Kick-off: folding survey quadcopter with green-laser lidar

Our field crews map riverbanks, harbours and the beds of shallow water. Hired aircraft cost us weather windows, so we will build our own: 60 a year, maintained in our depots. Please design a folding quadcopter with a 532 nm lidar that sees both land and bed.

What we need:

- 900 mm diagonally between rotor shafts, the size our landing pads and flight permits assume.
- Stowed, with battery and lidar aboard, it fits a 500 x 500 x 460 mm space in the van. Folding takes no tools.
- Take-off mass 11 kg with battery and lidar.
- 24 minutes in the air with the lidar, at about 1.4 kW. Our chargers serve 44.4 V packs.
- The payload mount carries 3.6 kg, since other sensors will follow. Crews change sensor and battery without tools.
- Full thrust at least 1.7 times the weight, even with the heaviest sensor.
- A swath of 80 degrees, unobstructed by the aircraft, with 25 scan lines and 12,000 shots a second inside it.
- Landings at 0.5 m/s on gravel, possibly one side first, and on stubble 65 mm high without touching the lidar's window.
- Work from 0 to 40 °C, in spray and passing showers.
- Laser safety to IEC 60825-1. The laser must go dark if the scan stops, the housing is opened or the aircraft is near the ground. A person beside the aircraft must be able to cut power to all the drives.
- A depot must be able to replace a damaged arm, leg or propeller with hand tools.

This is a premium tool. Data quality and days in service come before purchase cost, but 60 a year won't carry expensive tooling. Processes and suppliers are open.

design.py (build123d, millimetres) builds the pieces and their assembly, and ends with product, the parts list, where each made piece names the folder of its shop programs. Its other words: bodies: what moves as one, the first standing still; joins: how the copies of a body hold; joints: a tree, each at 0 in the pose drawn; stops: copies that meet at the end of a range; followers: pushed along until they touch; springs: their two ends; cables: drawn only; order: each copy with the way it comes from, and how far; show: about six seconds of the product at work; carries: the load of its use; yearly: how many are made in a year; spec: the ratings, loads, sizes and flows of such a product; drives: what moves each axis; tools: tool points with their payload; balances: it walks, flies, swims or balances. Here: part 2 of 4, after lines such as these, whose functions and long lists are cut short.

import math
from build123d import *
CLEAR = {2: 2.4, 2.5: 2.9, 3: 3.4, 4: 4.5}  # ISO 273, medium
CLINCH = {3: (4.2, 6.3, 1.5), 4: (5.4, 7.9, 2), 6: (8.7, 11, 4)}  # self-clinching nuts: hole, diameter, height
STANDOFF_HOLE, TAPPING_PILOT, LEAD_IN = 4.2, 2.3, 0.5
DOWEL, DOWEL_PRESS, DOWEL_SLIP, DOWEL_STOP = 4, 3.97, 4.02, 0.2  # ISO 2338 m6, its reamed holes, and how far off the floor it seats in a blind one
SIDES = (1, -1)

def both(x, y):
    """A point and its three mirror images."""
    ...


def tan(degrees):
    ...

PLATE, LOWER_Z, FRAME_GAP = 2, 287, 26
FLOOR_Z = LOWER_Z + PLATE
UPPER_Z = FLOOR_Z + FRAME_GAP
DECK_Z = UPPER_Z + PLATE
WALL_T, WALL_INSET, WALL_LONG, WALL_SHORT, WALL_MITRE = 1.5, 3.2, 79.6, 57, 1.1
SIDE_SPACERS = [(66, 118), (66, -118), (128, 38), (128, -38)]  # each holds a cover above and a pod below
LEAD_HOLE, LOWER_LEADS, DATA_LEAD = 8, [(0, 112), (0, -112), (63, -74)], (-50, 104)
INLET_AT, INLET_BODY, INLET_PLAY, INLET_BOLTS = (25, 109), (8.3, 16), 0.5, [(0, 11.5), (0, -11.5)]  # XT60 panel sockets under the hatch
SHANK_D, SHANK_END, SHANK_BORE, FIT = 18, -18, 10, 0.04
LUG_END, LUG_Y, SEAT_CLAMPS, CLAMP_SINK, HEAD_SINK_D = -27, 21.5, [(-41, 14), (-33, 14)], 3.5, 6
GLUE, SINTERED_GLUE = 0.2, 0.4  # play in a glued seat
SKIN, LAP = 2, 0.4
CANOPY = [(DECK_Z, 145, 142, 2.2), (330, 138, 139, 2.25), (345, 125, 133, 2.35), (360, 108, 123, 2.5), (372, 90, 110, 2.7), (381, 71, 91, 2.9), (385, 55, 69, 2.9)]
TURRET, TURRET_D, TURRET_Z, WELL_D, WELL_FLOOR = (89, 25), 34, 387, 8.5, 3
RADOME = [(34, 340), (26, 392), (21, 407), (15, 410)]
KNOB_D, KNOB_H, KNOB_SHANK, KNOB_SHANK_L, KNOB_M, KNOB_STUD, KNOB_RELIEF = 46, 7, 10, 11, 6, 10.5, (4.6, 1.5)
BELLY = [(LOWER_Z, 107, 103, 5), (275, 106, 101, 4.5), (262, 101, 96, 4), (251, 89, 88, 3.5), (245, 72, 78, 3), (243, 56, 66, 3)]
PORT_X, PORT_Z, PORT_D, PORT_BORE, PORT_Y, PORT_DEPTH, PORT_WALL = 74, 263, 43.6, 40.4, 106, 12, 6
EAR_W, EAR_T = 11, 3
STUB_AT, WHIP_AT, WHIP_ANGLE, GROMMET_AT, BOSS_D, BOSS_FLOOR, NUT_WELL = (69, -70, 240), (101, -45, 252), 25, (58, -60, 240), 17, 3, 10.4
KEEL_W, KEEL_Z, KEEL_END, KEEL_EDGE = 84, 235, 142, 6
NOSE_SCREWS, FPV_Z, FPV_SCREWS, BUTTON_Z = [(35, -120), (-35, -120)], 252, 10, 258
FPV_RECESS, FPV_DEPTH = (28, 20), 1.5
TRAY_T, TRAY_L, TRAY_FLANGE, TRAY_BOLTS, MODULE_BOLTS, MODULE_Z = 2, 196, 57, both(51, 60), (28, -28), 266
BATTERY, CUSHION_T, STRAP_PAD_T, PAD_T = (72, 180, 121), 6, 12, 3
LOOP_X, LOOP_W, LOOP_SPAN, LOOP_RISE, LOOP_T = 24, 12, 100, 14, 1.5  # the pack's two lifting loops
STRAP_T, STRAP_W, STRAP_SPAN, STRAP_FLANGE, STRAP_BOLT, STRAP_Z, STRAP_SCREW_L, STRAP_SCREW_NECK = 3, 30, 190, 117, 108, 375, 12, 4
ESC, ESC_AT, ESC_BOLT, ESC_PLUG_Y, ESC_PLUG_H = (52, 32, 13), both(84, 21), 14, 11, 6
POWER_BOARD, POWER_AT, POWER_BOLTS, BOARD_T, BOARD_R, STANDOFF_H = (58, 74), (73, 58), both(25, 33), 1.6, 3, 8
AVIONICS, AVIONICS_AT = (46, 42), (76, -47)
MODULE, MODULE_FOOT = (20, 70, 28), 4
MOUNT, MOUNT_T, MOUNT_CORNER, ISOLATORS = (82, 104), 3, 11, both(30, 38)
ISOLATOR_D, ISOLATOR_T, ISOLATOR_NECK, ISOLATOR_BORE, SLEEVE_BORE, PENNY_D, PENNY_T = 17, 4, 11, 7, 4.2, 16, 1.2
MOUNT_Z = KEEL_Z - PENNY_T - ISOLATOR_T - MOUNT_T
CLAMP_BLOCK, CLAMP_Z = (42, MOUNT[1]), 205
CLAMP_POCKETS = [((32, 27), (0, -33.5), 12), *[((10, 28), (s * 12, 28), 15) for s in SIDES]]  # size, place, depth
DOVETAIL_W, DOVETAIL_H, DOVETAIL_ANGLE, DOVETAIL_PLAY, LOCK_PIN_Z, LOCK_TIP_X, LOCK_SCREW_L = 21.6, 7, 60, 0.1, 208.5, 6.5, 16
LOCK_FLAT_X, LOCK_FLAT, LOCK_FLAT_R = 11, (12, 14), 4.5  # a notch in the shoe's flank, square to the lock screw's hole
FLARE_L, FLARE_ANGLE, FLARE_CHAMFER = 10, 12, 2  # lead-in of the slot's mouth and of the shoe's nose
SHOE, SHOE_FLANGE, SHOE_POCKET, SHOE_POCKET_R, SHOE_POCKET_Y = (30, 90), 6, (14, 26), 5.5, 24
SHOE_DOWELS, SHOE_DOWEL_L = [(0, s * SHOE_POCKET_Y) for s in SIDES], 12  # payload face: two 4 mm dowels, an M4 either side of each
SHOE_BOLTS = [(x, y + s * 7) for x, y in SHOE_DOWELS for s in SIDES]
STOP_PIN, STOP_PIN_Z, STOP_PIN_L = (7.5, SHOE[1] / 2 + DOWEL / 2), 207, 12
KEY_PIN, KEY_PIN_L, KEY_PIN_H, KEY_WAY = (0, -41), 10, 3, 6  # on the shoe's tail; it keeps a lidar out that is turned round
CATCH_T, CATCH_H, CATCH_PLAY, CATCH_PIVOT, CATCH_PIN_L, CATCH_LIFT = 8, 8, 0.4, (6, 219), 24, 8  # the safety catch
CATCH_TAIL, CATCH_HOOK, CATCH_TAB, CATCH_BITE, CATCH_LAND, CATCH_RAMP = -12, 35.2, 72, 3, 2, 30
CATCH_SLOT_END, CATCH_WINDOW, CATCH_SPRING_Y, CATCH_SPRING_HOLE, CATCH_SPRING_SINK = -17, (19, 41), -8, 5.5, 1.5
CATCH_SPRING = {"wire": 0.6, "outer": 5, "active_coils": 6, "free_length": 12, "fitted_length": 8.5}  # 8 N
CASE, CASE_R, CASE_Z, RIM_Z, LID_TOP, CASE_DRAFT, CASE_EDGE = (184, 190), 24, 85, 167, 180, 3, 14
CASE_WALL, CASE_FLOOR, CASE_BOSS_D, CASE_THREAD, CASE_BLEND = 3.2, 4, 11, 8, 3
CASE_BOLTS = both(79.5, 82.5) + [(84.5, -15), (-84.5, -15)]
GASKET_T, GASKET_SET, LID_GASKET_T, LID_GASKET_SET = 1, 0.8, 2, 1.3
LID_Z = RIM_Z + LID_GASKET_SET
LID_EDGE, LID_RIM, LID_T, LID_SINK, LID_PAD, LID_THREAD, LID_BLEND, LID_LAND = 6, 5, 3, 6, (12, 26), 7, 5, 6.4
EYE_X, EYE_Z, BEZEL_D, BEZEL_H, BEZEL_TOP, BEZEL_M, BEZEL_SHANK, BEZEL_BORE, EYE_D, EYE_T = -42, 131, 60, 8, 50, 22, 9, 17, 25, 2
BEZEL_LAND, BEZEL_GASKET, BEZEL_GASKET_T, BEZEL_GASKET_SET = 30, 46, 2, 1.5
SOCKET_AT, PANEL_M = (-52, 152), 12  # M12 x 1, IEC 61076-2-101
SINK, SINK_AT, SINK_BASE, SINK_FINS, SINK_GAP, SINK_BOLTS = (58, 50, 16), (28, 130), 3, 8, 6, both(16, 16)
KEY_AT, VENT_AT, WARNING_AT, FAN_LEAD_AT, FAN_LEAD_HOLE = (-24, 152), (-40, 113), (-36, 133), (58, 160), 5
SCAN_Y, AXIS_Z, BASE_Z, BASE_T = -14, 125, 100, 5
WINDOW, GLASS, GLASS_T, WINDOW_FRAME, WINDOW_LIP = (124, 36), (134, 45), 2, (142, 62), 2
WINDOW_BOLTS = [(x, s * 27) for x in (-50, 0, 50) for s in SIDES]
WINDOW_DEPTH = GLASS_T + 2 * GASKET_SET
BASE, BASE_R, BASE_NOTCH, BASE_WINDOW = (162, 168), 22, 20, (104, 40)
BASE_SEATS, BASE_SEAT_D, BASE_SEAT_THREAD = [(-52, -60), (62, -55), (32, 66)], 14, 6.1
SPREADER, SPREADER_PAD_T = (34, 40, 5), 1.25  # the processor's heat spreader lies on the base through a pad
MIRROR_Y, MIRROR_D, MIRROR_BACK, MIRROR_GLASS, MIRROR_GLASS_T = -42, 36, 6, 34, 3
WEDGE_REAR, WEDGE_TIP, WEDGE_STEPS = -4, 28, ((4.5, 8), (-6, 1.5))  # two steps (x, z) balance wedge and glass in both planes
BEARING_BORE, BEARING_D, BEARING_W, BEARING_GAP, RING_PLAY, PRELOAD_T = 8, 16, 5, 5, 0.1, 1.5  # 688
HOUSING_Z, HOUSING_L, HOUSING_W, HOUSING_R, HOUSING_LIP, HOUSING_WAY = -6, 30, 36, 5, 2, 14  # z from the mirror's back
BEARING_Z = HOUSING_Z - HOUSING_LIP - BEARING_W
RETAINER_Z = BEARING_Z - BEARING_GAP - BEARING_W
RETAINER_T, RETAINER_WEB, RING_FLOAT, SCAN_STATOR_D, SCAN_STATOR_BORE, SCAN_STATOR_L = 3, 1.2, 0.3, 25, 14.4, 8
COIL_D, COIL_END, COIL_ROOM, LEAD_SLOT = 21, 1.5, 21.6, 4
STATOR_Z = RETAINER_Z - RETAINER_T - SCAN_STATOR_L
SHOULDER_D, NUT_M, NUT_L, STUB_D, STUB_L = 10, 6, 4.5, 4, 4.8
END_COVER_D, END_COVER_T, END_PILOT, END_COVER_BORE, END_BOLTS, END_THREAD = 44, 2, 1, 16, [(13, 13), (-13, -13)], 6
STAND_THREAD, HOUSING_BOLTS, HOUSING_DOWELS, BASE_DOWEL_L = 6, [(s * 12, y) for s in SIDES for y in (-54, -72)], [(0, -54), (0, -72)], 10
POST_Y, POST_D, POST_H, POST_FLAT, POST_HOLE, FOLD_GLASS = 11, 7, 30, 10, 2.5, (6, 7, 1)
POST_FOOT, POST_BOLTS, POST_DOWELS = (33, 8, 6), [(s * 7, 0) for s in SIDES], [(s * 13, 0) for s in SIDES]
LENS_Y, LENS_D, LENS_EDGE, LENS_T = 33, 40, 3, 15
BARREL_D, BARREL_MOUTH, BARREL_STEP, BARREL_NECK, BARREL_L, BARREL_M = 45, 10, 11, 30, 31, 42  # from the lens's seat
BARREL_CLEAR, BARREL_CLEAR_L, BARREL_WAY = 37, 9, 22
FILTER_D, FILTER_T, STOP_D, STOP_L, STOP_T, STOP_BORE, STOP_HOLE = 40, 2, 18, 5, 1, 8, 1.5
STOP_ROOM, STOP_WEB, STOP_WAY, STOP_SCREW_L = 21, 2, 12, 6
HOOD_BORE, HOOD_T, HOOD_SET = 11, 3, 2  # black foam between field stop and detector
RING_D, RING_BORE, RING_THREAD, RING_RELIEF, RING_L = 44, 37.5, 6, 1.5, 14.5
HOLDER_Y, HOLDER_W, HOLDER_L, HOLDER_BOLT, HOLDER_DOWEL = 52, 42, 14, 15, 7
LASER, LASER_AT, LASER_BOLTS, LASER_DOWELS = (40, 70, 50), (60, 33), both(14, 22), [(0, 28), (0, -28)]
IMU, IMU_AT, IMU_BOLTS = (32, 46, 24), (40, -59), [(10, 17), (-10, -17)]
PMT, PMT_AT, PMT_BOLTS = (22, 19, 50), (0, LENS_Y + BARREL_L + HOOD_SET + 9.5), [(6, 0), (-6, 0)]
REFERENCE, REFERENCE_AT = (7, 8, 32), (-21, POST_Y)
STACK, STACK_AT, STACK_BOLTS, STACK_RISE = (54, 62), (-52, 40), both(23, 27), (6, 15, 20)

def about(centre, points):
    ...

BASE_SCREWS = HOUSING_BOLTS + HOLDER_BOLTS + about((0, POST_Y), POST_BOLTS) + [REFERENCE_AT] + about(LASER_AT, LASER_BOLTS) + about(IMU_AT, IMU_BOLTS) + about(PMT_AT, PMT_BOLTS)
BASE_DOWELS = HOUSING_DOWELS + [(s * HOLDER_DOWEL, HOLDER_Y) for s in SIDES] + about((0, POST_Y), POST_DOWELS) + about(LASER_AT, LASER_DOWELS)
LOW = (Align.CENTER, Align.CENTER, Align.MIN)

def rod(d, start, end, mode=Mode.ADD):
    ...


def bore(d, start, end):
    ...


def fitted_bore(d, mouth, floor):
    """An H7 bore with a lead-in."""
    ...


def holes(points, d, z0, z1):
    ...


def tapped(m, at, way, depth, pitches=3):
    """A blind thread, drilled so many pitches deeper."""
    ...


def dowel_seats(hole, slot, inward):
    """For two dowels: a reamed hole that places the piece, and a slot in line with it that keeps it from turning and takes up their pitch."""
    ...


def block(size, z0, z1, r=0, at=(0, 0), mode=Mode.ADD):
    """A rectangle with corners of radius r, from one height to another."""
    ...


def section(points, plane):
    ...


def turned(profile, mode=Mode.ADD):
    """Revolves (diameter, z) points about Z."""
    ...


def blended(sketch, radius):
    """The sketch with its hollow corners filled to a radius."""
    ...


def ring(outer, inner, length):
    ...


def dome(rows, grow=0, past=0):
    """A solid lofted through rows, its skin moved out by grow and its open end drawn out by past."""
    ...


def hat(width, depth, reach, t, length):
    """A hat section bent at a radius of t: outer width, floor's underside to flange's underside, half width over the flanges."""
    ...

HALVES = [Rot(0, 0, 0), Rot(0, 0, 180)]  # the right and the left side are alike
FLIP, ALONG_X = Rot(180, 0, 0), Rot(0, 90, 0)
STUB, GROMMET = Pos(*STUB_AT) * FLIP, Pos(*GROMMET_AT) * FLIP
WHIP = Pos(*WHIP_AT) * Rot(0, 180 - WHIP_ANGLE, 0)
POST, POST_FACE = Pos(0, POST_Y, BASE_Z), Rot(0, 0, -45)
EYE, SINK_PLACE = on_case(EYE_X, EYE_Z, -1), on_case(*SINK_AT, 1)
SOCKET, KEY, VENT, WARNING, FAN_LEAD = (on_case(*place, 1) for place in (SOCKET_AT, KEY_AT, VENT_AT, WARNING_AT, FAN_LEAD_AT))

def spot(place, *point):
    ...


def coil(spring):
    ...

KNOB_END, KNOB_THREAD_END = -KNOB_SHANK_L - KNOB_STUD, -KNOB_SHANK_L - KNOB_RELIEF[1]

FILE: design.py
KNOB_PROFILE = [(0, KNOB_END), (KNOB_RELIEF[0], KNOB_END), (KNOB_M, KNOB_END + 0.7), (KNOB_M, KNOB_THREAD_END), (KNOB_RELIEF[0], KNOB_THREAD_END), (KNOB_RELIEF[0], -KNOB_SHANK_L),
                (KNOB_SHANK, -KNOB_SHANK_L), (KNOB_SHANK, 0), (KNOB_D - 1, 0), (KNOB_D, 0.5), (KNOB_D, KNOB_H - 2), (KNOB_D - 4, KNOB_H), (0, KNOB_H)]


def make_hatch_knob():
    with BuildPart() as knob:
        turned(KNOB_PROFILE)
    return knob.part


def make_radome():
    """Bedded in silicone on the right turret; its skirt follows the canopy."""
    outer = [(2 * r, z) for r, z in RADOME]
    inner = [(d - 2 * SKIN, z) for d, z in outer[:2]] + [(outer[2][0] - 3, outer[2][1] - 1.2), (outer[3][0] - 1, outer[3][1] - SKIN)]
    with BuildPart() as radome:
        with BuildPart(mode=Mode.PRIVATE) as shell:
            turned([*outer, (0, outer[-1][1]), (0, inner[-1][1]), *inner[::-1]])
            turned([(TURRET_D + SINTERED_GLUE, TURRET_Z - 4), (52, TURRET_Z - 2), (51, TURRET_Z + 1), (TURRET_D + SINTERED_GLUE, TURRET_Z + 1)])
        with Locations(TURRET):
            add(shell.part)
        add(dome(CANOPY, LAP), mode=Mode.SUBTRACT)
    return radome.part


FAN_30_BOLTS = [(12, 12), (-12, -12)]


def belly_pod(bosses):
    """A duct along the keel with a round port at each end. bosses: places and holes of what its floor carries; a hexagonal well holds a nut."""
    inside = PORT_Y - PORT_DEPTH - PORT_WALL
    with BuildPart(mode=Mode.PRIVATE) as room:
        add(dome(BELLY, -SKIN, 1))
        rod(PORT_BORE, (PORT_X, -inside, PORT_Z), (PORT_X, inside, PORT_Z))
        for s in SIDES:
            bore(PORT_D - 0.4, (PORT_X, s * inside, PORT_Z), (PORT_X, s * 120, PORT_Z))
    with BuildPart() as pod:
        add(dome(BELLY))
        rod(PORT_D, (PORT_X, -PORT_Y, PORT_Z), (PORT_X, PORT_Y, PORT_Z))
        for x, y in SIDE_SPACERS:
            with BuildSketch(Plane.XY.offset(LOWER_Z)):
                with Locations(Location((x, y), 0 if abs(x) > abs(y) else 90 * math.copysign(1, y)) * Pos(-15, 0)):
                    SlotCenterToCenter(30, EAR_W)
            extrude(amount=-EAR_T)
        add(room.part, mode=Mode.SUBTRACT)
        split(bisect_by=Plane.YZ.offset(KEEL_W / 2 + LAP))
        holes(SIDE_SPACERS, CLEAR[3], LOWER_Z - EAR_T, LOWER_Z)
        for s in SIDES:
            bore(PORT_BORE, (PORT_X, s * (PORT_Y - PORT_DEPTH), PORT_Z), (PORT_X, s * PORT_Y, PORT_Z))
            with BuildSketch(Plane((PORT_X, s * inside, PORT_Z), x_dir=(1, 0, 0), z_dir=(0, s, 0))):
                Circle(13.5)
                with GridLocations(0, 7, 1, 3):
                    Rectangle(30, 1.5, mode=Mode.SUBTRACT)  # grille
                with Locations(*FAN_30_BOLTS):
                    Circle(TAPPING_PILOT / 2)
            extrude(amount=PORT_WALL, mode=Mode.SUBTRACT)
        for place, d, length, for_nut in bosses:
            rod(BOSS_D, spot(place, 0, 0, 0), spot(place, 0, 0, -length))
            with BuildSketch(Plane(place).offset(-BOSS_FLOOR)):
                RegularPolygon(NUT_WELL / 2, 6, major_radius=False) if for_nut else Circle(BOSS_D / 2 - SKIN)
            extrude(amount=BOSS_FLOOR - length - 4, mode=Mode.SUBTRACT)
            bore(d, spot(place, 0, 0, 1), spot(place, 0, 0, -BOSS_FLOOR))
    return pod.part


def make_right_pod():
    return belly_pod([(STUB, 6.5, 11, True), (WHIP, 6.5, 22, True)])


def make_left_pod():
    return belly_pod([(GROMMET, LEAD_HOLE, 9, False)])


def keel_end():
    """Closes the keel; open toward the tray and the plate."""
    back = TRAY_L / 2 + LAP
    for inset, mode in ((0, Mode.ADD), (SKIN, Mode.SUBTRACT)):
        with BuildPart(mode=Mode.PRIVATE) as shape:
            block((KEEL_W - 2 * inset, KEEL_END - back - inset), KEEL_Z + inset, LOWER_Z, at=(0, -(KEEL_END + back - inset) / 2))
            fillet([e for e in shape.edges() if e.center().Z < LOWER_Z - 0.01 and e.center().Y < -back - 0.01], KEEL_EDGE - inset)
        add(shape.part, mode=mode)
    for x, y in NOSE_SCREWS:
        block((12, 8), LOWER_Z - 12, LOWER_Z, 3, (x, y))
    holes(NOSE_SCREWS, TAPPING_PILOT, LOWER_Z - 12, LOWER_Z)


def make_nose_cover():
    """The pilot camera looks out of a rectangular recess."""
    face = Plane.XZ.offset(KEEL_END)
    with BuildPart() as nose:
        keel_end()
        with BuildSketch(face.offset(-SKIN / 2)):
            with Locations((0, FPV_Z)):
                RectangleRounded(FPV_RECESS[0] + 2 * SKIN, FPV_RECESS[1] + 2 * SKIN, 2)
        extrude(amount=-SKIN / 2 - FPV_DEPTH)
        with BuildSketch(face):
            with Locations((0, FPV_Z)):
                RectangleRounded(*FPV_RECESS, 2)
        extrude(amount=-FPV_DEPTH, mode=Mode.SUBTRACT)
        for x, d in ((0, 14.5), (FPV_SCREWS, CLEAR[2]), (-FPV_SCREWS, CLEAR[2])):
            bore(d, (x, -KEEL_END, FPV_Z), (x, SKIN + FPV_DEPTH - KEEL_END, FPV_Z))
    return nose.part


def make_tail_cover():
    with BuildPart() as tail:
        keel_end()
        bore(PANEL_M + 0.4, (0, -KEEL_END, BUTTON_Z), (0, SKIN - KEEL_END, BUTTON_Z))
    return tail.part


# ======== Battery bay

TRAY_DEPTH, STRAP_DEPTH = FLOOR_Z - KEEL_Z, STRAP_Z - DECK_Z - STRAP_T


def make_battery_tray():
    with BuildPart() as tray:
        hat(KEEL_W, TRAY_DEPTH, TRAY_FLANGE, TRAY_T, TRAY_L)
        holes(TRAY_BOLTS, CLEAR[3], TRAY_DEPTH, TRAY_DEPTH + TRAY_T)
        holes(ISOLATORS, CLINCH[4][0], 0, TRAY_T)
        for y in MODULE_BOLTS:
            bore(CLINCH[3][0], (-KEEL_W, y, MODULE_Z - KEEL_Z), (KEEL_W, y, MODULE_Z - KEEL_Z))
    return tray.part


def make_battery_strap():
    with BuildPart() as strap:
        hat(STRAP_SPAN, STRAP_DEPTH, STRAP_FLANGE, STRAP_T, STRAP_W)
        holes([(s * STRAP_BOLT, 0) for s in SIDES], 4, STRAP_DEPTH, STRAP_DEPTH + STRAP_T)  # tapped, to keep the necked thumb screws
        holes([(0, 0)], CLINCH[KNOB_M][0], 0, STRAP_T)
    return strap.part


def pad(size, t, nuts=(), m=4):
    with BuildPart() as part:
        block(size, 0, t, 3)
        if nuts:
            holes(nuts, math.ceil(CLINCH[m][1] + 1), 0, t)
    return part.part


def make_battery_pad():
    return pad((BATTERY[0] + 4, BATTERY[1]), CUSHION_T, ISOLATORS)


def make_strap_pad():
    """The strap squeezes it by a third, which holds the battery down."""
    return pad((BATTERY[1] - 10, STRAP_W - 2), STRAP_PAD_T, [(0, 0)], KNOB_M)


def make_avionics_pad():
    return pad(AVIONICS, PAD_T)


def board(size, bolts):
    with BuildPart() as part:
        block(size, 0, BOARD_T, BOARD_R)
        holes(bolts, 3.2, 0, BOARD_T)
    return part.part


def make_power_board():
    return board(POWER_BOARD, POWER_BOLTS)


# ======== Payload mount

def dovetail(root, z, height):
    top = root / 2 + height / tan(DOVETAIL_ANGLE)
    return section([(-root / 2, z), (root / 2, z), (top, z + height), (-top, z + height)], Plane.XZ)


DOVETAIL_ROOF, SHOE_NECK_Z = CLAMP_Z + DOVETAIL_H + 0.2, CLAMP_Z - 0.2
SHOE_NECK_W, SHOE_TOP = DOVETAIL_W - DOVETAIL_PLAY - 2 * (CLAMP_Z - SHOE_NECK_Z) / tan(DOVETAIL_ANGLE), SHOE_NECK_Z + DOVETAIL_H
CATCH_FLOOR, CATCH_SLOT = CATCH_PIVOT[1] - CATCH_H / 2, CATCH_T + CATCH_PLAY
CATCH_SEAT = CATCH_FLOOR - CATCH_SPRING_SINK
CATCH_SPRING_TOP, CATCH_PIN_END = CATCH_SEAT + CATCH_SPRING["fitted_length"], -CATCH_PIN_L / 2 - DOWEL_STOP
KEY_WAY_END, KEY_WAY_Z = KEY_PIN[1] + 1, SHOE_TOP + KEY_PIN_H + 0.7


def flare(side, root, y, z, height, reach):
    """Cuts a flank that leans toward the nose from y on: the metal from there to reach beside it goes."""
    run = height / tan(DOVETAIL_ANGLE)
    plane = Plane(Pos(side * root / 2, y, z) * Rot(0, 0, side * FLARE_ANGLE) * Plane.XZ.location)
    extrude(section([(0, 0), (side * run, height), (side * reach, height), (side * reach, 0)], plane), amount=1.5 * FLARE_L, both=True, mode=Mode.SUBTRACT)


def edge_chamfer(y, z, way_y, way_z):
    """Takes the lead-in off an edge across x; the metal lies toward way_y and way_z."""
    extrude(section([(y, z), (y + way_y * FLARE_CHAMFER, z), (y, z + way_z * FLARE_CHAMFER)], Plane.YZ), amount=MOUNT[0], both=True, mode=Mode.SUBTRACT)


def catch_slot(y0, y1):
    return (CATCH_SLOT, y1 - y0), 3.3, (0, (y0 + y1) / 2)


def make_mount_plate():
    """The lidar slides in from the front, through a flared mouth, to the stop pin."""
    top, mouth = MOUNT_Z + MOUNT_T, -CLAMP_BLOCK[1] / 2
    with BuildPart() as mount:
        block(MOUNT, MOUNT_Z, top, MOUNT_CORNER)
        block(CLAMP_BLOCK, CLAMP_Z, MOUNT_Z, 3)
        for size, place, depth in CLAMP_POCKETS:
            block(size, top - depth, top, 4.5, place, Mode.SUBTRACT)
        extrude(dovetail(DOVETAIL_W, CLAMP_Z, DOVETAIL_ROOF - CLAMP_Z), amount=CLAMP_BLOCK[1], both=True, mode=Mode.SUBTRACT)
        for s in SIDES:
            flare(s, DOVETAIL_W, mouth + FLARE_L, CLAMP_Z, DOVETAIL_ROOF - CLAMP_Z, -FLARE_L)
        edge_chamfer(mouth, CLAMP_Z, 1, 1)
        with BuildSketch(Plane.XY.offset(DOVETAIL_ROOF)):
            with Locations((0, mouth)):
                SlotCenterToCenter(2 * (KEY_WAY_END - mouth), KEY_WAY, rotation=90)
        extrude(amount=KEY_WAY_Z - DOVETAIL_ROOF, mode=Mode.SUBTRACT)
        for (size, r, place), floor in ((catch_slot(CATCH_SLOT_END, CATCH_TAB), CATCH_FLOOR), (catch_slot(*CATCH_WINDOW), DOVETAIL_ROOF)):
            block(size, floor, top, r, place, Mode.SUBTRACT)
        holes([(0, CATCH_SPRING_Y)], CATCH_SPRING_HOLE, CATCH_SEAT, CATCH_FLOOR)
        bore(DOWEL_PRESS, (CATCH_PIN_END, *CATCH_PIVOT), (CLAMP_BLOCK[0], *CATCH_PIVOT))
        holes(ISOLATORS, ISOLATOR_NECK, MOUNT_Z, top)
        holes([STOP_PIN], DOWEL_PRESS, DOVETAIL_ROOF, STOP_PIN_Z + STOP_PIN_L + DOWEL_STOP)
        bore(4, (0, 0, LOCK_PIN_Z), (CLAMP_BLOCK[0], 0, LOCK_PIN_Z))
    return mount.part


KEY_PIN_Z, LOCK_FLAT_AT = SHOE_TOP + KEY_PIN_H - KEY_PIN_L, (LOCK_FLAT_X + LOCK_FLAT[0] / 2, 0)


def make_payload_shoe():
    """The catch drops into its rear pocket. The lock screw enters its side as a pin, and its tip presses the shoe into the far flank."""
    nose = SHOE[1] / 2
    with BuildPart() as shoe:
        block(SHOE, LID_TOP, SHOE_NECK_Z)
        extrude(dovetail(SHOE_NECK_W, SHOE_NECK_Z, DOVETAIL_H), amount=nose, both=True)
        for s in SIDES:
            flare(s, SHOE_NECK_W, nose - FLARE_L, SHOE_NECK_Z, DOVETAIL_H, FLARE_L)
        edge_chamfer(nose, SHOE_TOP, -1, -1)
        for place in SHOE_DOWELS:
            block(SHOE_POCKET, LID_TOP + SHOE_FLANGE, SHOE_TOP, SHOE_POCKET_R, place, Mode.SUBTRACT)
        holes(SHOE_BOLTS, CLEAR[4], LID_TOP, LID_TOP + SHOE_FLANGE)
        dowel_seats(*[(x, y, LID_TOP) for x, y in SHOE_DOWELS], (0, 0, SHOE_FLANGE))
        holes([KEY_PIN], DOWEL_PRESS, KEY_PIN_Z - DOWEL_STOP, SHOE_TOP)
        block(LOCK_FLAT, CLAMP_Z, SHOE_TOP, LOCK_FLAT_R, LOCK_FLAT_AT, Mode.SUBTRACT)
        bore(4.2, (LOCK_TIP_X, 0, LOCK_PIN_Z), (SHOE[0], 0, LOCK_PIN_Z))
    return shoe.part


def catch_outline():
    """Seen from the right: x is the product's y, and y its z, from the pivot."""
    half, tip = CATCH_H / 2, SHOE_TOP - CATCH_BITE - CATCH_PIVOT[1]
    tail, hook, tab = (y - CATCH_PIVOT[0] for y in (CATCH_TAIL, CATCH_HOOK, CATCH_TAB))
    ramp = hook - CATCH_LAND + (tip + half) / tan(CATCH_RAMP)
    with BuildSketch() as plan:
        add(section([(tail, half), (tail, -half - tail * tan(CATCH_LIFT)), (0, -half), (ramp, -half), (hook - CATCH_LAND, tip), (hook, tip), (hook, -half), (tab, -half), (tab, half)], Plane.XY))
        fillet(plan.vertices().group_by(Axis.X)[-1], 3)
    return blended(plan.sketch, 1.7)


def make_payload_catch():
    """The shoe's nose lifts it by its ramp. A pull on the lidar draws the hook further in; a finger under the tab frees it."""
    y, z = CATCH_SPRING_Y - CATCH_PIVOT[0], CATCH_SPRING_TOP - CATCH_PIVOT[1]
    with BuildPart() as catch:
        extrude(catch_outline(), amount=CATCH_T / 2, both=True)
        holes([(0, 0)], DOWEL + 0.2, -CATCH_T, CATCH_T)
        bore(CATCH_SPRING_HOLE, (y, -CATCH_H, 0), (y, z, 0))
    return catch.part


def make_catch_spring():
    return coil(CATCH_SPRING)


def make_isolator():
    """Silicone gel of about 5 Shore A: the lidar hangs at some 20 Hz, a third of the rotors' speed."""
    neck = MOUNT_T / 2
    with BuildPart() as bush:
        turned([(ISOLATOR_BORE, -neck), (ISOLATOR_NECK, -neck), (ISOLATOR_NECK, 0), (ISOLATOR_D, 0), (ISOLATOR_D - 1, ISOLATOR_T), (ISOLATOR_BORE, ISOLATOR_T)])
    return bush.part


ISOLATOR_SPAN = 2 * ISOLATOR_T + MOUNT_T


def make_isolator_sleeve():
    return ring(ISOLATOR_BORE, SLEEVE_BORE, ISOLATOR_SPAN)


# ======== Lidar case

def case_body(inset, bottom, top):
    """The drafted tub as a solid, so far inside its outer face."""
    with BuildPart() as body:
        for z in (bottom, top):
            less = inset + (RIM_Z - z) * tan(CASE_DRAFT)
            with BuildSketch(Plane.XY.offset(z)):
                RectangleRounded(CASE[0] - 2 * less, CASE[1] - 2 * less, CASE_R - less)
        loft(ruled=True)
        fillet(body.edges().group_by(Axis.Z)[0], CASE_EDGE - inset)
    return body.part


def creases(solid):
    """The edges at which two faces meet at an angle."""
    normals = {}
    for face in solid.faces():
        for edge in face.edges():
            normals.setdefault(edge, []).append(face.normal_at(edge.position_at(0.5)))
    return [edge for edge, both_sides in normals.items() if both_sides[0].get_angle(both_sides[-1]) > 10]


def case_room(stock=0):
    """What the core forms; stock is left on the rim and the seats."""
    floor, top = CASE_Z + CASE_FLOOR, RIM_Z + stock
    with BuildPart() as room:
        add(case_body(CASE_WALL, floor, top + 1))
        for x, y in CASE_BOLTS:  # the bosses flare into the walls and lean with them
            outward = Vector(math.copysign(1, x), y / abs(y) * (abs(y) > 50)).normalized()
            lean = outward * tan(CASE_DRAFT) + Vector(0, 0, 1)
            with BuildSketch(Plane(Vector(x, y, RIM_Z) + lean * (floor - 1 - RIM_Z), x_dir=outward, z_dir=(0, 0, 1))) as boss:
                Polygon((-CASE_BOSS_D, 0), *[(CASE_BOSS_D, -s * 2 * CASE_BOSS_D * tan(30)) for s in SIDES], align=None)
                fillet(boss.vertices().sort_by(Axis.X)[0], CASE_BOSS_D / 2)
            extrude(amount=(top - floor + 3) * lean.length, dir=lean, mode=Mode.SUBTRACT)
        with Locations(*[(x, y, floor) for x, y in BASE_SEATS]):
            height = BASE_Z - BASE_T - floor + stock
            Cone(BASE_SEAT_D / 2 + 0.5, BASE_SEAT_D / 2 + 0.5 - height * tan(5), height, align=LOW, mode=Mode.SUBTRACT)
        fillet([e for e in creases(room.part) if e.center().Z < RIM_Z and abs(e.center().Z - floor - height) > 0.1], CASE_BLEND)
    return room.part


CASE_SIDE_HOLES = [(EYE, BEZEL_M + 0.5), (SOCKET, PANEL_M), (KEY, PANEL_M), (VENT, PANEL_M), (WARNING, PANEL_M), (FAN_LEAD, FAN_LEAD_HOLE), *[(SINK_PLACE * Pos(x, y), 3) for x, y in SINK_BOLTS]]


def make_lidar_case():
    with BuildPart() as case:
        add(case_body(0, CASE_Z, RIM_Z))
        add(case_room(), mode=Mode.SUBTRACT)
        block(WINDOW, CASE_Z, CASE_Z + CASE_FLOOR, 6, (0, SCAN_Y), Mode.SUBTRACT)
        holes(about((0, SCAN_Y), WINDOW_BOLTS), 3, CASE_Z, CASE_Z + CASE_FLOOR)
        for x, y in BASE_SEATS:
            tapped(4, (x, y, BASE_Z - BASE_T), (0, 0, -1), BASE_SEAT_THREAD, 2)
        for x, y in CASE_BOLTS:
            tapped(3, (x, y, RIM_Z), (0, 0, -1), CASE_THREAD)
        for place, d in CASE_SIDE_HOLES:
            bore(d, spot(place, 0, 0, 1), spot(place, 0, 0, -CASE_WALL - 0.5))
    return case.part


def rim_opening(rim):
    """What lies inside a rim of that width and its screw bosses."""
    with BuildSketch() as plan:
        RectangleRounded(CASE[0] - 2 * rim, CASE[1] - 2 * rim, CASE_R - rim)
        with Locations(*CASE_BOLTS):
            Circle(CASE_BOSS_D / 2, mode=Mode.SUBTRACT)
        fillet([v for v in plan.vertices() if any(abs(math.dist((v.X, v.Y), p) - CASE_BOSS_D / 2) < 0.01 for p in CASE_BOLTS)], LID_BLEND)
    return plan.sketch


def lid_pocket():
    with BuildSketch() as plan:
        add(rim_opening(LID_RIM))
        with Locations(*SHOE_DOWELS):
            RectangleRounded(*LID_PAD, 4, mode=Mode.SUBTRACT)
    return plan.sketch


def make_lidar_lid():
    """A land round each screw seats on the case and sets the gasket's squeeze."""
    with BuildPart() as lid:
        block(CASE, LID_Z, LID_TOP, CASE_R)
        fillet(lid.edges().group_by(Axis.Z)[-1], LID_EDGE)
        extrude(Pos(0, 0, LID_Z) * lid_pocket(), amount=LID_TOP - LID_T - LID_Z, mode=Mode.SUBTRACT)
        for x, y in CASE_BOLTS:
            rod(LID_LAND, (x, y, RIM_Z), (x, y, LID_Z))
        holes(CASE_BOLTS, CLEAR[3], RIM_Z, LID_TOP)
        holes(CASE_BOLTS, HEAD_SINK_D, LID_TOP - LID_SINK, LID_TOP)
        holes(SHOE_DOWELS, DOWEL_PRESS, LID_TOP - LID_THREAD, LID_TOP)
        for x, y in SHOE_BOLTS:
            tapped(4, (x, y, LID_TOP), (0, 0, -1), LID_THREAD)
    return lid.part


def make_lid_gasket():
    """Closed-cell silicone sponge: squeezed 0.7, it bows the lid by 0.02 between its screws."""
    with BuildPart() as gasket:
        block(CASE, 0, LID_GASKET_T, CASE_R)
        extrude(rim_opening(CASE_WALL + 0.3), amount=LID_GASKET_T, mode=Mode.SUBTRACT)
        holes(CASE_BOLTS, LID_LAND + 0.4, 0, LID_GASKET_T)
    return gasket.part


WINDOW_REBATE = (GLASS[0] + 2, GLASS[1] + 2)


def make_window_frame():
    """z = 0 lies against the case; the rebate's depth sets the gaskets' squeeze."""
    under = -WINDOW_DEPTH - WINDOW_LIP
    with BuildPart() as frame:
        block(WINDOW_FRAME, under, 0, 6)
        block(WINDOW_REBATE, -WINDOW_DEPTH, 0, 5, mode=Mode.SUBTRACT)
        block((WINDOW[0] + 4, WINDOW[1]), under, 0, 6, mode=Mode.SUBTRACT)
        holes(WINDOW_BOLTS, CLEAR[3], under, 0)
    return frame.part


def make_window_gasket():
    with BuildPart() as gasket:
        block((GLASS[0] + 1, GLASS[1] + 1), 0, GASKET_T, 4.5)
        block((WINDOW[0] + 4, WINDOW[1] + 1), 0, GASKET_T, 6, mode=Mode.SUBTRACT)
    return gasket.part


def make_window_glass():
    with BuildPart() as glass:
        block(GLASS, 0, GLASS_T, 4)
    return glass.part


EYE_SEAT, BEZEL_RIM = BEZEL_H - EYE_T - 0.5, 4.5
BEZEL_PROFILE = [(BEZEL_BORE, -BEZEL_SHANK), (BEZEL_M - 1.4, -BEZEL_SHANK), (BEZEL_M, 0.7 - BEZEL_SHANK), (BEZEL_M, -2), (BEZEL_M - 1.5, -2), (BEZEL_M - 1.5, 0), (BEZEL_LAND, 0),
                 (BEZEL_LAND, BEZEL_GASKET_SET), (BEZEL_D, BEZEL_GASKET_SET), (BEZEL_D, BEZEL_RIM), (BEZEL_TOP, BEZEL_H - 1),
                 (EYE_D + 6, BEZEL_H), (EYE_D + GLUE, BEZEL_H), (EYE_D + GLUE, EYE_SEAT), (BEZEL_BORE, EYE_SEAT)]


def make_port_bezel():
    """Its shank passes the wall and screws into the camera's mount; its land sets the gasket's squeeze."""
    with BuildPart() as bezel:
        turned(BEZEL_PROFILE)
    return bezel.part


def make_bezel_gasket():
    return ring(BEZEL_GASKET, BEZEL_LAND + 0.4, BEZEL_GASKET_T)


SINK_SLOTS = [(k - (SINK_FINS - 1) / 2) * (SINK_BOLTS[0][0] * 2 / 4) + 4 for k in range(SINK_FINS - 1)]


def make_heat_sink():
    with BuildPart() as sink:
        block(SINK, 0, SINK[2])
        for x in SINK_SLOTS:
            block((SINK_GAP, SINK[1]), SINK_BASE, SINK[2], at=(x, 0), mode=Mode.SUBTRACT)
        holes(SINK_BOLTS, CLEAR[3], 0, SINK_BASE)
    return sink.part


# ======== Optical bench

def base_outline():
    with BuildSketch() as plan:
        RectangleRounded(*BASE, BASE_R)
        with Locations(*CASE_BOLTS):
            Circle(BASE_NOTCH / 2 + 2, mode=Mode.SUBTRACT)
    return plan.sketch


def make_optical_base():
    with BuildPart() as base:
        extrude(base_outline(), amount=BASE_T)
        block(BASE_WINDOW, 0, BASE_T, 6, (0, SCAN_Y), Mode.SUBTRACT)
        holes(BASE_SCREWS, CLEAR[3], 0, BASE_T)
        holes(BASE_SEATS, CLEAR[4], 0, BASE_T)
        holes(BASE_DOWELS, DOWEL_PRESS, 0, BASE_T)
        holes(about(STACK_AT, STACK_BOLTS), 3, 0, BASE_T)
    return base.part


AXIS_H = AXIS_Z - BASE_Z


def stand_outline(width, radius):
    """Seen along the optical axis, x up: it stands on the base."""
    with BuildSketch() as plan:
        with Locations((-AXIS_H, 0)):
            Rectangle(AXIS_H + width / 2, width, align=(Align.MIN, Align.CENTER))
        fillet(plan.vertices().group_by(Axis.X)[-1], radius)
    return plan.sketch


HOUSING_END, STATOR_SEAT_Z, IRON_Z = HOUSING_Z - HOUSING_L, RETAINER_Z - RING_FLOAT, STATOR_Z + COIL_END
STATOR_LEAD_Z = (HOUSING_END + END_PILOT + IRON_Z) / 2

def make_spindle_housing():
    """Both bearings and the stator sit in one stepped bore, cut from one side. The stator's leads slide into a slot in its end face."""
    with BuildPart() as housing:
        extrude(Pos(0, 0, HOUSING_END) * stand_outline(HOUSING_W, HOUSING_R), amount=HOUSING_L)
        holes([(0, 0)], HOUSING_WAY, HOUSING_END, HOUSING_Z)
        fitted_bore(SCAN_STATOR_D, (0, 0, HOUSING_END), (0, 0, STATOR_SEAT_Z))
        fitted_bore(BEARING_D, (0, 0, STATOR_SEAT_Z), (0, 0, HOUSING_Z - HOUSING_LIP))
        block((HOUSING_W, LEAD_SLOT), HOUSING_END, IRON_Z, at=(HOUSING_W / 2, 0), mode=Mode.SUBTRACT)
        for x, y in END_BOLTS:
            tapped(2.5, (x, y, HOUSING_END), (0, 0, 1), END_THREAD)
        for x, y in HOUSING_BOLTS:
            tapped(3, (-AXIS_H, x, y - MIRROR_Y), (1, 0, 0), STAND_THREAD)
        dowel_seats(*[(-AXIS_H, x, y - MIRROR_Y) for x, y in HOUSING_DOWELS], (STAND_THREAD, 0, 0))
    return housing.part


MIRROR_FACE = Plane((0, 0, MIRROR_BACK + MIRROR_D / 2), x_dir=(1, 0, 1), z_dir=(-1, 0, 1))
NUT_Z = STATOR_Z - NUT_L


SHAFT_END, JOURNAL_Z = NUT_Z - STUB_L, STATOR_Z + 2.5
ROTOR_PROFILE = [(0, SHAFT_END), (STUB_D - 0.6, SHAFT_END), (STUB_D, SHAFT_END + 0.3), (STUB_D, NUT_Z), (NUT_M - 1.4, NUT_Z), (NUT_M, NUT_Z + 0.7), (NUT_M, JOURNAL_Z - 2), (NUT_M - 1.4, JOURNAL_Z - 2),
                 (NUT_M - 1.4, JOURNAL_Z), (BEARING_BORE - 0.8, JOURNAL_Z), (BEARING_BORE, JOURNAL_Z + 0.4), (BEARING_BORE, BEARING_Z + BEARING_W), (SHOULDER_D, BEARING_Z + BEARING_W),
                 (SHOULDER_D, WEDGE_REAR), (MIRROR_D, WEDGE_REAR), (MIRROR_D, WEDGE_TIP), (0, WEDGE_TIP)]


def make_mirror_rotor():
    """Shaft and 45 degree wedge in one. It is cut away under the glass's upper end and behind its lower end, so that no force and no couple is left."""
    with BuildPart() as rotor:
        turned(ROTOR_PROFILE)
        split(bisect_by=MIRROR_FACE, keep=Keep.BOTTOM)
        for (x, z), end in zip(WEDGE_STEPS, (WEDGE_TIP, WEDGE_REAR)):
            block((MIRROR_D, MIRROR_D), z, end, at=(x + math.copysign(MIRROR_D / 2, x), 0), mode=Mode.SUBTRACT)
    return rotor.part


def make_scan_mirror():
    with BuildPart() as glass:
        with BuildSketch():
            Ellipse(MIRROR_GLASS / math.sqrt(2), MIRROR_GLASS / 2)
        extrude(amount=MIRROR_GLASS_T)
    return glass.part


def make_bearing_spacer():
    """With the wave spring, it pushes the outer rings apart: the front one is bonded against the lip, the rear one slides."""
    return ring(BEARING_D - RING_PLAY, HOUSING_WAY, BEARING_GAP - PRELOAD_T)


def make_shaft_spacer():
    """The nut clamps both inner rings through it."""
    return ring(SHOULDER_D, BEARING_BORE + RING_PLAY, BEARING_GAP)


COVER_SPIGOT, RETAINER_L = SCAN_STATOR_D - RING_PLAY, RETAINER_T - RING_FLOAT + COIL_END
RETAINER_PROFILE = [(SCAN_STATOR_BORE, 0), (COVER_SPIGOT, 0), (COVER_SPIGOT, RETAINER_L), (COIL_ROOM, RETAINER_L), (COIL_ROOM, RETAINER_WEB), (SCAN_STATOR_BORE, RETAINER_WEB)]


def make_bearing_retainer():
    """Its web lies on the housing's shoulder, just clear of the rear bearing; its rim seats the stator's iron, outside the coils."""
    with BuildPart() as retainer:
        turned(RETAINER_PROFILE)
    return retainer.part


COVER_PROFILE = [(END_COVER_BORE, -END_COVER_T), (END_COVER_D, -END_COVER_T), (END_COVER_D, 0), (COVER_SPIGOT, 0),
                 (COVER_SPIGOT, END_PILOT - 0.3), (COVER_SPIGOT - 0.6, END_PILOT), (END_COVER_BORE, END_PILOT)]


def make_spindle_cover():
    """Lies on the housing's end face, clear of the coils, and centres the encoder."""
    with BuildPart() as cover:
        turned(COVER_PROFILE)
        holes(END_BOLTS, CLEAR[2.5], -END_COVER_T, 0)
    return cover.part


def make_scan_stator():
    with BuildPart() as stator:
        add(Pos(0, 0, COIL_END) * ring(SCAN_STATOR_D - 0.04, SCAN_STATOR_BORE, SCAN_STATOR_L - 2 * COIL_END))
        add(ring(COIL_D, SCAN_STATOR_BORE + 1, SCAN_STATOR_L))
        with PolarLocations(SCAN_STATOR_BORE / 2 + 1, 9):
            Box(4, 1, SCAN_STATOR_L, align=LOW, mode=Mode.SUBTRACT)
    return stator.part


def make_scan_magnet():
    top = SCAN_STATOR_L + RETAINER_T
    with BuildPart() as rotor:
        turned([(BEARING_BORE + 0.04, 0), (SCAN_STATOR_BORE - 0.8, 0), (SCAN_STATOR_BORE - 0.8, SCAN_STATOR_L), (SHOULDER_D, SCAN_STATOR_L), (SHOULDER_D, top), (BEARING_BORE + 0.04, top)])
    return rotor.part


def make_encoder_head():
    with BuildPart() as head:
        with BuildSketch():
            SlotCenterToCenter(math.dist(*END_BOLTS), 7, rotation=45)
        extrude(amount=-2)
        rod(24, (0, 0, 0), (0, 0, -7))
        holes([(0, 0)], 21, -6.3, 0)
        holes(END_BOLTS, CLEAR[2.5], -2, 0)
    return head.part


def make_encoder_disc():
    with BuildPart() as disc:
        turned([(STUB_D + FIT, -1.5), (9, -1.5), (9, -4.5), (20, -4.5), (20, -5.3), (STUB_D + FIT, -5.3)])
    return disc.part


def make_fold_post():
    """Two dowels in its foot set the mirror at 45 degrees; a hole along the beam lets a trace of it through to the reference diode."""
    with BuildPart() as post:
        block(POST_FOOT, 0, POST_FOOT[2], 2)
        Cylinder(POST_D / 2, POST_H, align=LOW)
        with Locations(POST_FACE * Pos(POST_D / 2 - FOLD_GLASS[2], 0, POST_H - POST_FLAT)):
            Box(POST_D, POST_D, POST_FLAT, align=LOW, mode=Mode.SUBTRACT)
        bore(POST_HOLE, (-POST_D, 0, AXIS_H), (1, 0, AXIS_H))
        holes(POST_BOLTS, 3, 0, POST_FOOT[2])
        dowel_seats(*POST_DOWELS, (0, 0, POST_FOOT[2]))
    return post.part


def make_fold_mirror():
    with BuildPart() as glass:
        Box(FOLD_GLASS[2], *FOLD_GLASS[:2])
    return glass.part


STOP_Z, BARREL_THREAD_END = BARREL_L - STOP_L, -LENS_EDGE + 0.5
STOP_SCREWS = [Rot(0, 0, 120 * k) * Pos(STOP_D / 2 + STOP_SCREW_L, 0, STOP_Z + STOP_L / 2) * ALONG_X for k in range(3)]
BARREL_PROFILE = [(BARREL_M, -BARREL_MOUTH), (BARREL_D, -BARREL_MOUTH), (BARREL_D, BARREL_STEP), (BARREL_NECK - FIT, BARREL_STEP), (BARREL_NECK - FIT, BARREL_L - 0.6), (BARREL_NECK - 1.2, BARREL_L),
                  (STOP_ROOM, BARREL_L), (STOP_ROOM, STOP_Z), (STOP_WAY, STOP_Z), (STOP_WAY, STOP_Z - STOP_WEB), (BARREL_WAY, STOP_Z - STOP_WEB),
                  (BARREL_WAY, BARREL_CLEAR_L), (BARREL_CLEAR, BARREL_CLEAR_L), (BARREL_CLEAR, 0), (LENS_D + 0.1, 0),
                  (LENS_D + 0.1, BARREL_THREAD_END), (BARREL_M + 0.3, BARREL_THREAD_END), (BARREL_M + 0.3, BARREL_THREAD_END - 2), (BARREL_M, BARREL_THREAD_END - 2)]


def make_receiver_barrel():
    """z runs from the lens's seat toward the detector."""
    with BuildPart() as barrel:
        turned(BARREL_PROFILE)
        for place in STOP_SCREWS:
            bore(3, spot(place, 0, 0, 1), spot(place, 0, 0, -STOP_SCREW_L))
    return barrel.part


RING_NECK, RING_GRIP = BARREL_M - RING_RELIEF, -RING_THREAD - RING_RELIEF
RING_PROFILE = [(RING_BORE, 0), (RING_NECK, 0), (BARREL_M, -0.75), (BARREL_M, -RING_THREAD), (RING_NECK, -RING_THREAD), (RING_NECK, RING_GRIP), (RING_D, RING_GRIP), (RING_D, -RING_L),
                (FILTER_D + GLUE, -RING_L), (FILTER_D + GLUE, FILTER_T - RING_L), (RING_BORE, FILTER_T - RING_L)]


def make_lens_ring():
    """Clamps the lens at z = 0 and carries the filter ahead of it, where the light is still parallel."""
    with BuildPart() as part:
        turned(RING_PROFILE)
    return part.part


def make_lens():
    """Aspheric condenser with a flat rim for the ring."""
    r = RING_BORE / 2 - 0.3
    with BuildPart() as lens:
        with BuildSketch(Plane.XZ):
            with BuildLine():
                Polyline((0, -LENS_T), (0, 0), (LENS_D / 2, 0), (LENS_D / 2, -LENS_EDGE), (r, -LENS_EDGE))
                TangentArc((0, -LENS_T), (r, -LENS_EDGE), tangent=(1, 0))
            make_face()
        revolve(axis=Axis.Z)
    return lens.part


STOP_PROFILE = [(STOP_BORE, 0), (STOP_D, 0), (STOP_D, STOP_L), (STOP_HOLE, STOP_L), (STOP_HOLE, STOP_L - STOP_T), (STOP_BORE, STOP_L - STOP_T)]


def make_field_stop():
    """Three set screws move it 1.5 each way, 37 mrad, onto the beam's image; they are then staked."""
    with BuildPart() as stop:
        turned(STOP_PROFILE)
    return stop.part


def make_detector_hood():
    return ring(STOP_D, HOOD_BORE, HOOD_T)


def make_barrel_holder():
    with BuildPart() as holder:
        extrude(stand_outline(HOLDER_W, 12), amount=HOLDER_L / 2, both=True)
        fitted_bore(BARREL_NECK, (0, 0, -HOLDER_L / 2), (0, 0, HOLDER_L / 2))
        bore(4, (0, 0, 0), (HOLDER_W, 0, 0))
        for s in SIDES:
            tapped(3, (-AXIS_H, s * HOLDER_BOLT, 0), (1, 0, 0), STAND_THREAD)
        dowel_seats(*[(-AXIS_H, s * HOLDER_DOWEL, 0) for s in SIDES], (STAND_THREAD, 0, 0))
    return holder.part


def make_receiver_board():
    return board(STACK, STACK_BOLTS)


def make_supply_board():
    return board(STACK, STACK_BOLTS)


# ======== Bought units

MODULE_THREAD, SOCKET_H, CAMERA_L = 6, 3, 30
LASER_PLUGS, IMU_PLUG = [(0, 14), (0, -21)], (12, 5)  # supply and trigger


def housing(size, bolts=(), r=3):
    """A unit's box on z = 0, with tapped holes underneath."""
    block(size, 0, size[2], r)
    if bolts:
        holes(bolts, 3, 0, MODULE_THREAD)


def make_battery():
    with BuildPart() as pack:
        Box(*BATTERY, align=LOW)
        fillet(pack.edges(), 4)
        for s in SIDES:
            with BuildSketch(Plane.YZ.offset(s * LOOP_X)):
                with Locations((0, BATTERY[2])):
                    Ellipse(LOOP_SPAN / 2, LOOP_RISE)
                    Ellipse(LOOP_SPAN / 2 - LOOP_T, LOOP_RISE - LOOP_T, mode=Mode.SUBTRACT)
            extrude(amount=LOOP_W / 2, both=True)
    return pack.part


INLET_FLANGE, INLET_BACK, INLET_MOUTH, PLUG_NOSE, PLUG_TOP = 4, -9, 4, (6, 13.6), 16


def make_battery_socket():
    """z = 0 lies against the deck's underside."""
    with BuildPart() as socket:
        block((12, 30), -INLET_FLANGE, 0, 4)
        block(INLET_BODY, INLET_BACK, INLET_MOUTH, 1)
        block(PLUG_NOSE, -INLET_FLANGE, INLET_MOUTH, 1, mode=Mode.SUBTRACT)
        holes(INLET_BOLTS, 2.5, -INLET_FLANGE, 0)
    return socket.part


def make_battery_plug():
    with BuildPart() as plug:
        block([size + FIT for size in PLUG_NOSE], 0.5 - INLET_FLANGE, INLET_MOUTH, 1)
        block(INLET_BODY, INLET_MOUTH, PLUG_TOP, 1)
    return plug.part


ESC_HOLES = [(s * ESC_BOLT, 0) for s in SIDES]


def make_motor_controller():
    with BuildPart() as unit:
        housing(ESC, ESC_HOLES)
        block((ESC[0] - 2, 8), ESC[2], ESC[2] + ESC_PLUG_H, 1, (0, -ESC_PLUG_Y))  # supply and bus plugs
        block((ESC[0] - 6, 2 * SOCKET_H), 3, ESC[2] - 1, 1, (0, ESC[1] / 2))  # phase and lamp plugs
    return unit.part


def avionics_case(height):
    """With a row of latching sockets on its inner side and on its outer end."""
    housing((*AVIONICS, height))
    block((2 * SOCKET_H, 14), 3, 9, 0.5, (-AVIONICS[0] / 2, 0))
    block((26, 2 * SOCKET_H), 3, 9, 0.5, (0, -AVIONICS[1] / 2))


def make_flight_controller():
    with BuildPart() as unit:
        avionics_case(11)
        block((32, 32), 11, 26, 3)  # damped, heated inertial block
        chamfer(unit.edges().group_by(Axis.Z)[-1], 1.5)
    return unit.part


def make_satellite_receiver():
    with BuildPart() as unit:
        avionics_case(14)
        for s in SIDES:
            rod(6, (s * 12, 0, 14), (s * 12, 0, 20))  # SMA sockets
    return unit.part


MODULE_HOLES = [(0, y) for y in MODULE_BOLTS]


def make_side_module():
    """Radio and converter come in the same finned case."""
    with BuildPart() as unit:
        housing((MODULE[2], MODULE[1], MODULE[0]), r=2)
        holes(MODULE_HOLES, CLEAR[3], 0, MODULE_FOOT)
        holes(MODULE_HOLES, 6.5, MODULE_FOOT, MODULE[0])
        for k in range(-2, 3):
            block((2.5, MODULE[1]), MODULE[0] - 4, MODULE[0], at=(5 * k, 0), mode=Mode.SUBTRACT)
    return unit.part


FPV_HOLES = [(s * FPV_SCREWS, 0) for s in SIDES]


def make_pilot_camera():
    with BuildPart() as camera:
        block((26, 22), -20, 0, 2)
        rod(14, (0, 0, 0), (0, 0, 4))
        holes([(0, 0)], 10, 3, 4)
        holes(FPV_HOLES, 2, -5, 0)
    return camera.part


def panel_part(m, shank, profile):
    """A round fitting on a threaded shank; z = 0 is the panel's face."""
    with BuildPart() as part:
        turned([(0, -shank), (m, -shank), (m, 0), *profile, (0, profile[-1][1])])
    return part.part


def make_satellite_antenna():
    return panel_part(8, 10, [(32, 0), (32, 11), (28, 14)])


def make_stub_antenna():
    return panel_part(6, 8, [(13, 0), (13, 23), (10, 26)])


def make_whip_antenna():
    return panel_part(6, 8, [(8, 0), (8, 8), (5, 12), (4, 55), (3, 56)])


def make_arming_button():
    return panel_part(PANEL_M, 14, [(16, 0), (15, 2), (10, 2), (10, 3.5)])


def make_key_switch():
    return panel_part(PANEL_M, 15, [(16, 0), (15, 3), (9, 3), (9, 4)])


def make_emission_lamp():
    return panel_part(PANEL_M, 8, [(15, 0), (15, 2), (10, 2), (7, 5)])


def make_vent():
    return panel_part(PANEL_M, 5, [(16, 0), (16, 4), (13, 6)])


def make_lidar_socket():
    with BuildPart() as socket:
        turned([(0, -10), (PANEL_M, -10), (PANEL_M, 0), (17, 0), (17, 3), (PANEL_M, 3), (PANEL_M, 11), (0, 11)])
    return socket.part


def make_lidar_plug():
    with BuildPart() as plug:
        turned([(PANEL_M, 4), (15, 4), (15, 14), (12, 15), (11, 22), (7, 27), (0, 27), (0, 11), (PANEL_M, 11)])
    return plug.part


def grommet(inner, hole, panel):
    """z = 0 is the panel's face."""
    with BuildPart() as part:
        turned([(inner, 1.5), (hole + 3, 1.5), (hole + 3, 0), (hole, 0), (hole, -panel), (hole + 3, -panel), (hole + 3, -panel - 1.5), (inner, -panel - 1.5)])
    return part.part


def fan(side, pitch):
    with BuildPart() as part:
        block((side, side), 0, 10, 4)
        holes([(0, 0)], side - 2.4, 0, 10)
        holes(both(pitch / 2, pitch / 2), 3.2, 0, 10)
        rod(side / 2, (0, 0, 0), (0, 0, 9.5))
        with PolarLocations(side * 0.36, 3):
            Box(side * 0.26, 1.6, 1.6, align=LOW)
        with Locations((0, 0, 5.5)):
            with PolarLocations(side * 0.33, 7):
                Box(side * 0.2, side * 0.22, 0.8, rotation=(35, 0, 0))
    return part.part


def make_laser():
    """It is ordered with a hole and a slot in its foot, for 4 mm dowels."""
    with BuildPart() as laser:
        housing(LASER, LASER_BOLTS)
        dowel_seats(*LASER_DOWELS[::-1], (0, 0, MODULE_THREAD))  # the hole is the one by the beam's outlet
        outlet = (POST_Y - LASER_AT[1], AXIS_H)
        rod(16, (-LASER[0] / 2, *outlet), (-LASER[0] / 2 - 8, *outlet))
        rod(12, (-LASER[0] / 2, *outlet), (-LASER[0] / 2 - 16, *outlet))  # beam expander
        for at in LASER_PLUGS:
            block((7, 9), LASER[2], LASER[2] + SOCKET_H, 1, at)
    return laser.part


def make_inertial_unit():
    with BuildPart() as unit:
        housing(IMU, IMU_BOLTS)
        block(IMU_PLUG, IMU[2], IMU[2] + SOCKET_H, 1)
    return unit.part


def make_photomultiplier():
    with BuildPart() as unit:
        housing(PMT, PMT_BOLTS, 1)
        bore(8, (0, -PMT[1] / 2, AXIS_H), (0, 1.5 - PMT[1] / 2, AXIS_H))
    return unit.part


def make_reference_diode():
    with BuildPart() as unit:
        housing(REFERENCE, [(0, 0)], 1)
        bore(5, (REFERENCE[0] / 2, 0, AXIS_H), (REFERENCE[0] / 2 - 1.5, 0, AXIS_H))
    return unit.part


def make_survey_camera():
    with BuildPart() as camera:
        block((29, 29), -CAMERA_L, 0, 3)
        block((8, 5), -CAMERA_L - SOCKET_H, -CAMERA_L, 1)
        holes([(0, 0)], BEZEL_M, -7, 0)
        rod(14, (0, 0, -7), (0, 0, 0))
    return camera.part


def make_processor():
    with BuildPart() as module:
        add(board(STACK, STACK_BOLTS))
        block(SPREADER, -SPREADER[2], 0, 1)
        block(SPREADER, BOARD_T, BOARD_T + 5, 1)  # storage and sockets
    return module.part


def disc(d, t):
    with BuildPart() as part:
        Cylinder(d / 2, t, align=LOW)
    return part.part


def thermal_pad(size, t):
    with BuildPart() as part:
        block(size, 0, t)
    return part.part


def make_desiccant():
    with BuildPart() as sachet:
        block((40, 24), -5, 0, 4)
    return sachet.part


# ======== Standard parts

def screw(head, m, length):
    """head: ISO 4762 "cap", ISO 7380 "button", or a "pan" head tapping screw."""
    d, h = {"cap": {2: (3.8, 2), 2.5: (4.5, 2.5), 3: (5.5, 3), 4: (7, 4)}, "button": {2.5: (4.7, 1.4), 3: (5.7, 1.65), 4: (7.6, 2.2)}, "pan": {2.9: (5.5, 2.4)}}[head][m]
    top = [(d, h - 0.1 * m), (d - 0.2 * m, h)] if head == "cap" else [(d, 0.15 * h), (0.88 * d, 0.5 * h), (0.55 * d, h)]
    with BuildPart() as part:
        turned([(0, -length), (0.76 * m, -length), (m, 0.12 * m - length), (m, 0), (d, 0), *top, (0, h)])
        with BuildSketch(Plane.XY.offset(h)):
            RegularPolygon(0.42 * m if head == "cap" else 0.33 * m, 6, major_radius=False)
        extrude(amount=-0.55 * h, mode=Mode.SUBTRACT)
    return part.part


def nut(m, flats, height):
    with BuildPart() as part:
        with BuildSketch():
            RegularPolygon(flats / 2, 6, major_radius=False)
            Circle(m / 2, mode=Mode.SUBTRACT)
        extrude(amount=height)
    return part.part


def thumb_screw(length):
    """DIN 464, M4."""
    return panel_part(4, length, [(8, 0), (8, 6), (16, 6), (16, 9), (15, 9.5)])


def make_captive_screw():
    """A DIN 464 head; behind its thread the shank is under the core diameter."""
    with BuildPart() as part:
        add(thumb_screw(STRAP_SCREW_L))
        turned([(3, 0), (5, 0), (5, -STRAP_SCREW_NECK), (3, -STRAP_SCREW_NECK)], Mode.SUBTRACT)
    return part.part


def clinch_nut(m):
    hole, d, height = CLINCH[m]
    with BuildPart() as part:
        turned([(m, -0.9), (hole, -0.9), (hole, 0), (d, 0), (d, height), (m, height)])
    return part.part


def set_screw(m, length):
    with BuildPart() as part:
        turned([(0, -length), (0.76 * m, -length), (m, 0.12 * m - length), (m, 0), (m / 2, 0), (m / 2, -m / 2), (0, -m / 2)])
    return part.part


def dowel(length):
    with BuildPart() as pin:
        Cylinder(DOWEL / 2, length, align=LOW)
        chamfer(pin.edges().filter_by(GeomType.CIRCLE), 0.4)
    return pin.part


STANDOFF_STUD, STANDOFF_THREAD = 6, 5


def standoff(length):
    with BuildPart() as part:
        with BuildSketch():
            RegularPolygon(2.75, 6, major_radius=False)
        extrude(amount=length)
        rod(3, (0, 0, 0), (0, 0, -STANDOFF_STUD))
        holes([(0, 0)], 3, length - STANDOFF_THREAD, length)
    return part.part


def at(points, z, turn=Rot(0, 0, 0)):
    return [Pos(x, y, z) * turn for x, y in points]


def within(places, inner):
    return [place * step for place in places for step in inner]


def put(piece, places):
    return [place * piece for place in places]


ACROSS = [Rot(-90, 0, 0), Rot(90, 0, 0)]  # z toward +y and toward -y
UPRIGHT = Pos(0, 0, FLOOR_Z + FRAME_GAP / 2) * Rot(90, 0, 0) * Pos(0, 0, -WALL_T / 2)
STRAP = Pos(0, 0, STRAP_Z) * Rot(0, 0, 90) * FLIP
POWERS = [half * Pos(*POWER_AT, UPPER_Z + STANDOFF_H) for half in HALVES]
INLETS = [half * Pos(*INLET_AT, UPPER_Z) for half in HALVES]
SHELVES = [half * Pos(*AVIONICS_AT, DECK_Z) for half in HALVES]
TURRETS = [half * Pos(*TURRET, TURRET_Z) for half in HALVES]
MODULES = [half * Pos(KEEL_W / 2, 0, MODULE_Z) * ALONG_X for half in HALVES]
POD_FANS = [Plane((s * PORT_X, PORT_DEPTH - PORT_Y, PORT_Z), x_dir=(1, 0, 0), z_dir=(0, -1, 0)).location for s in SIDES]
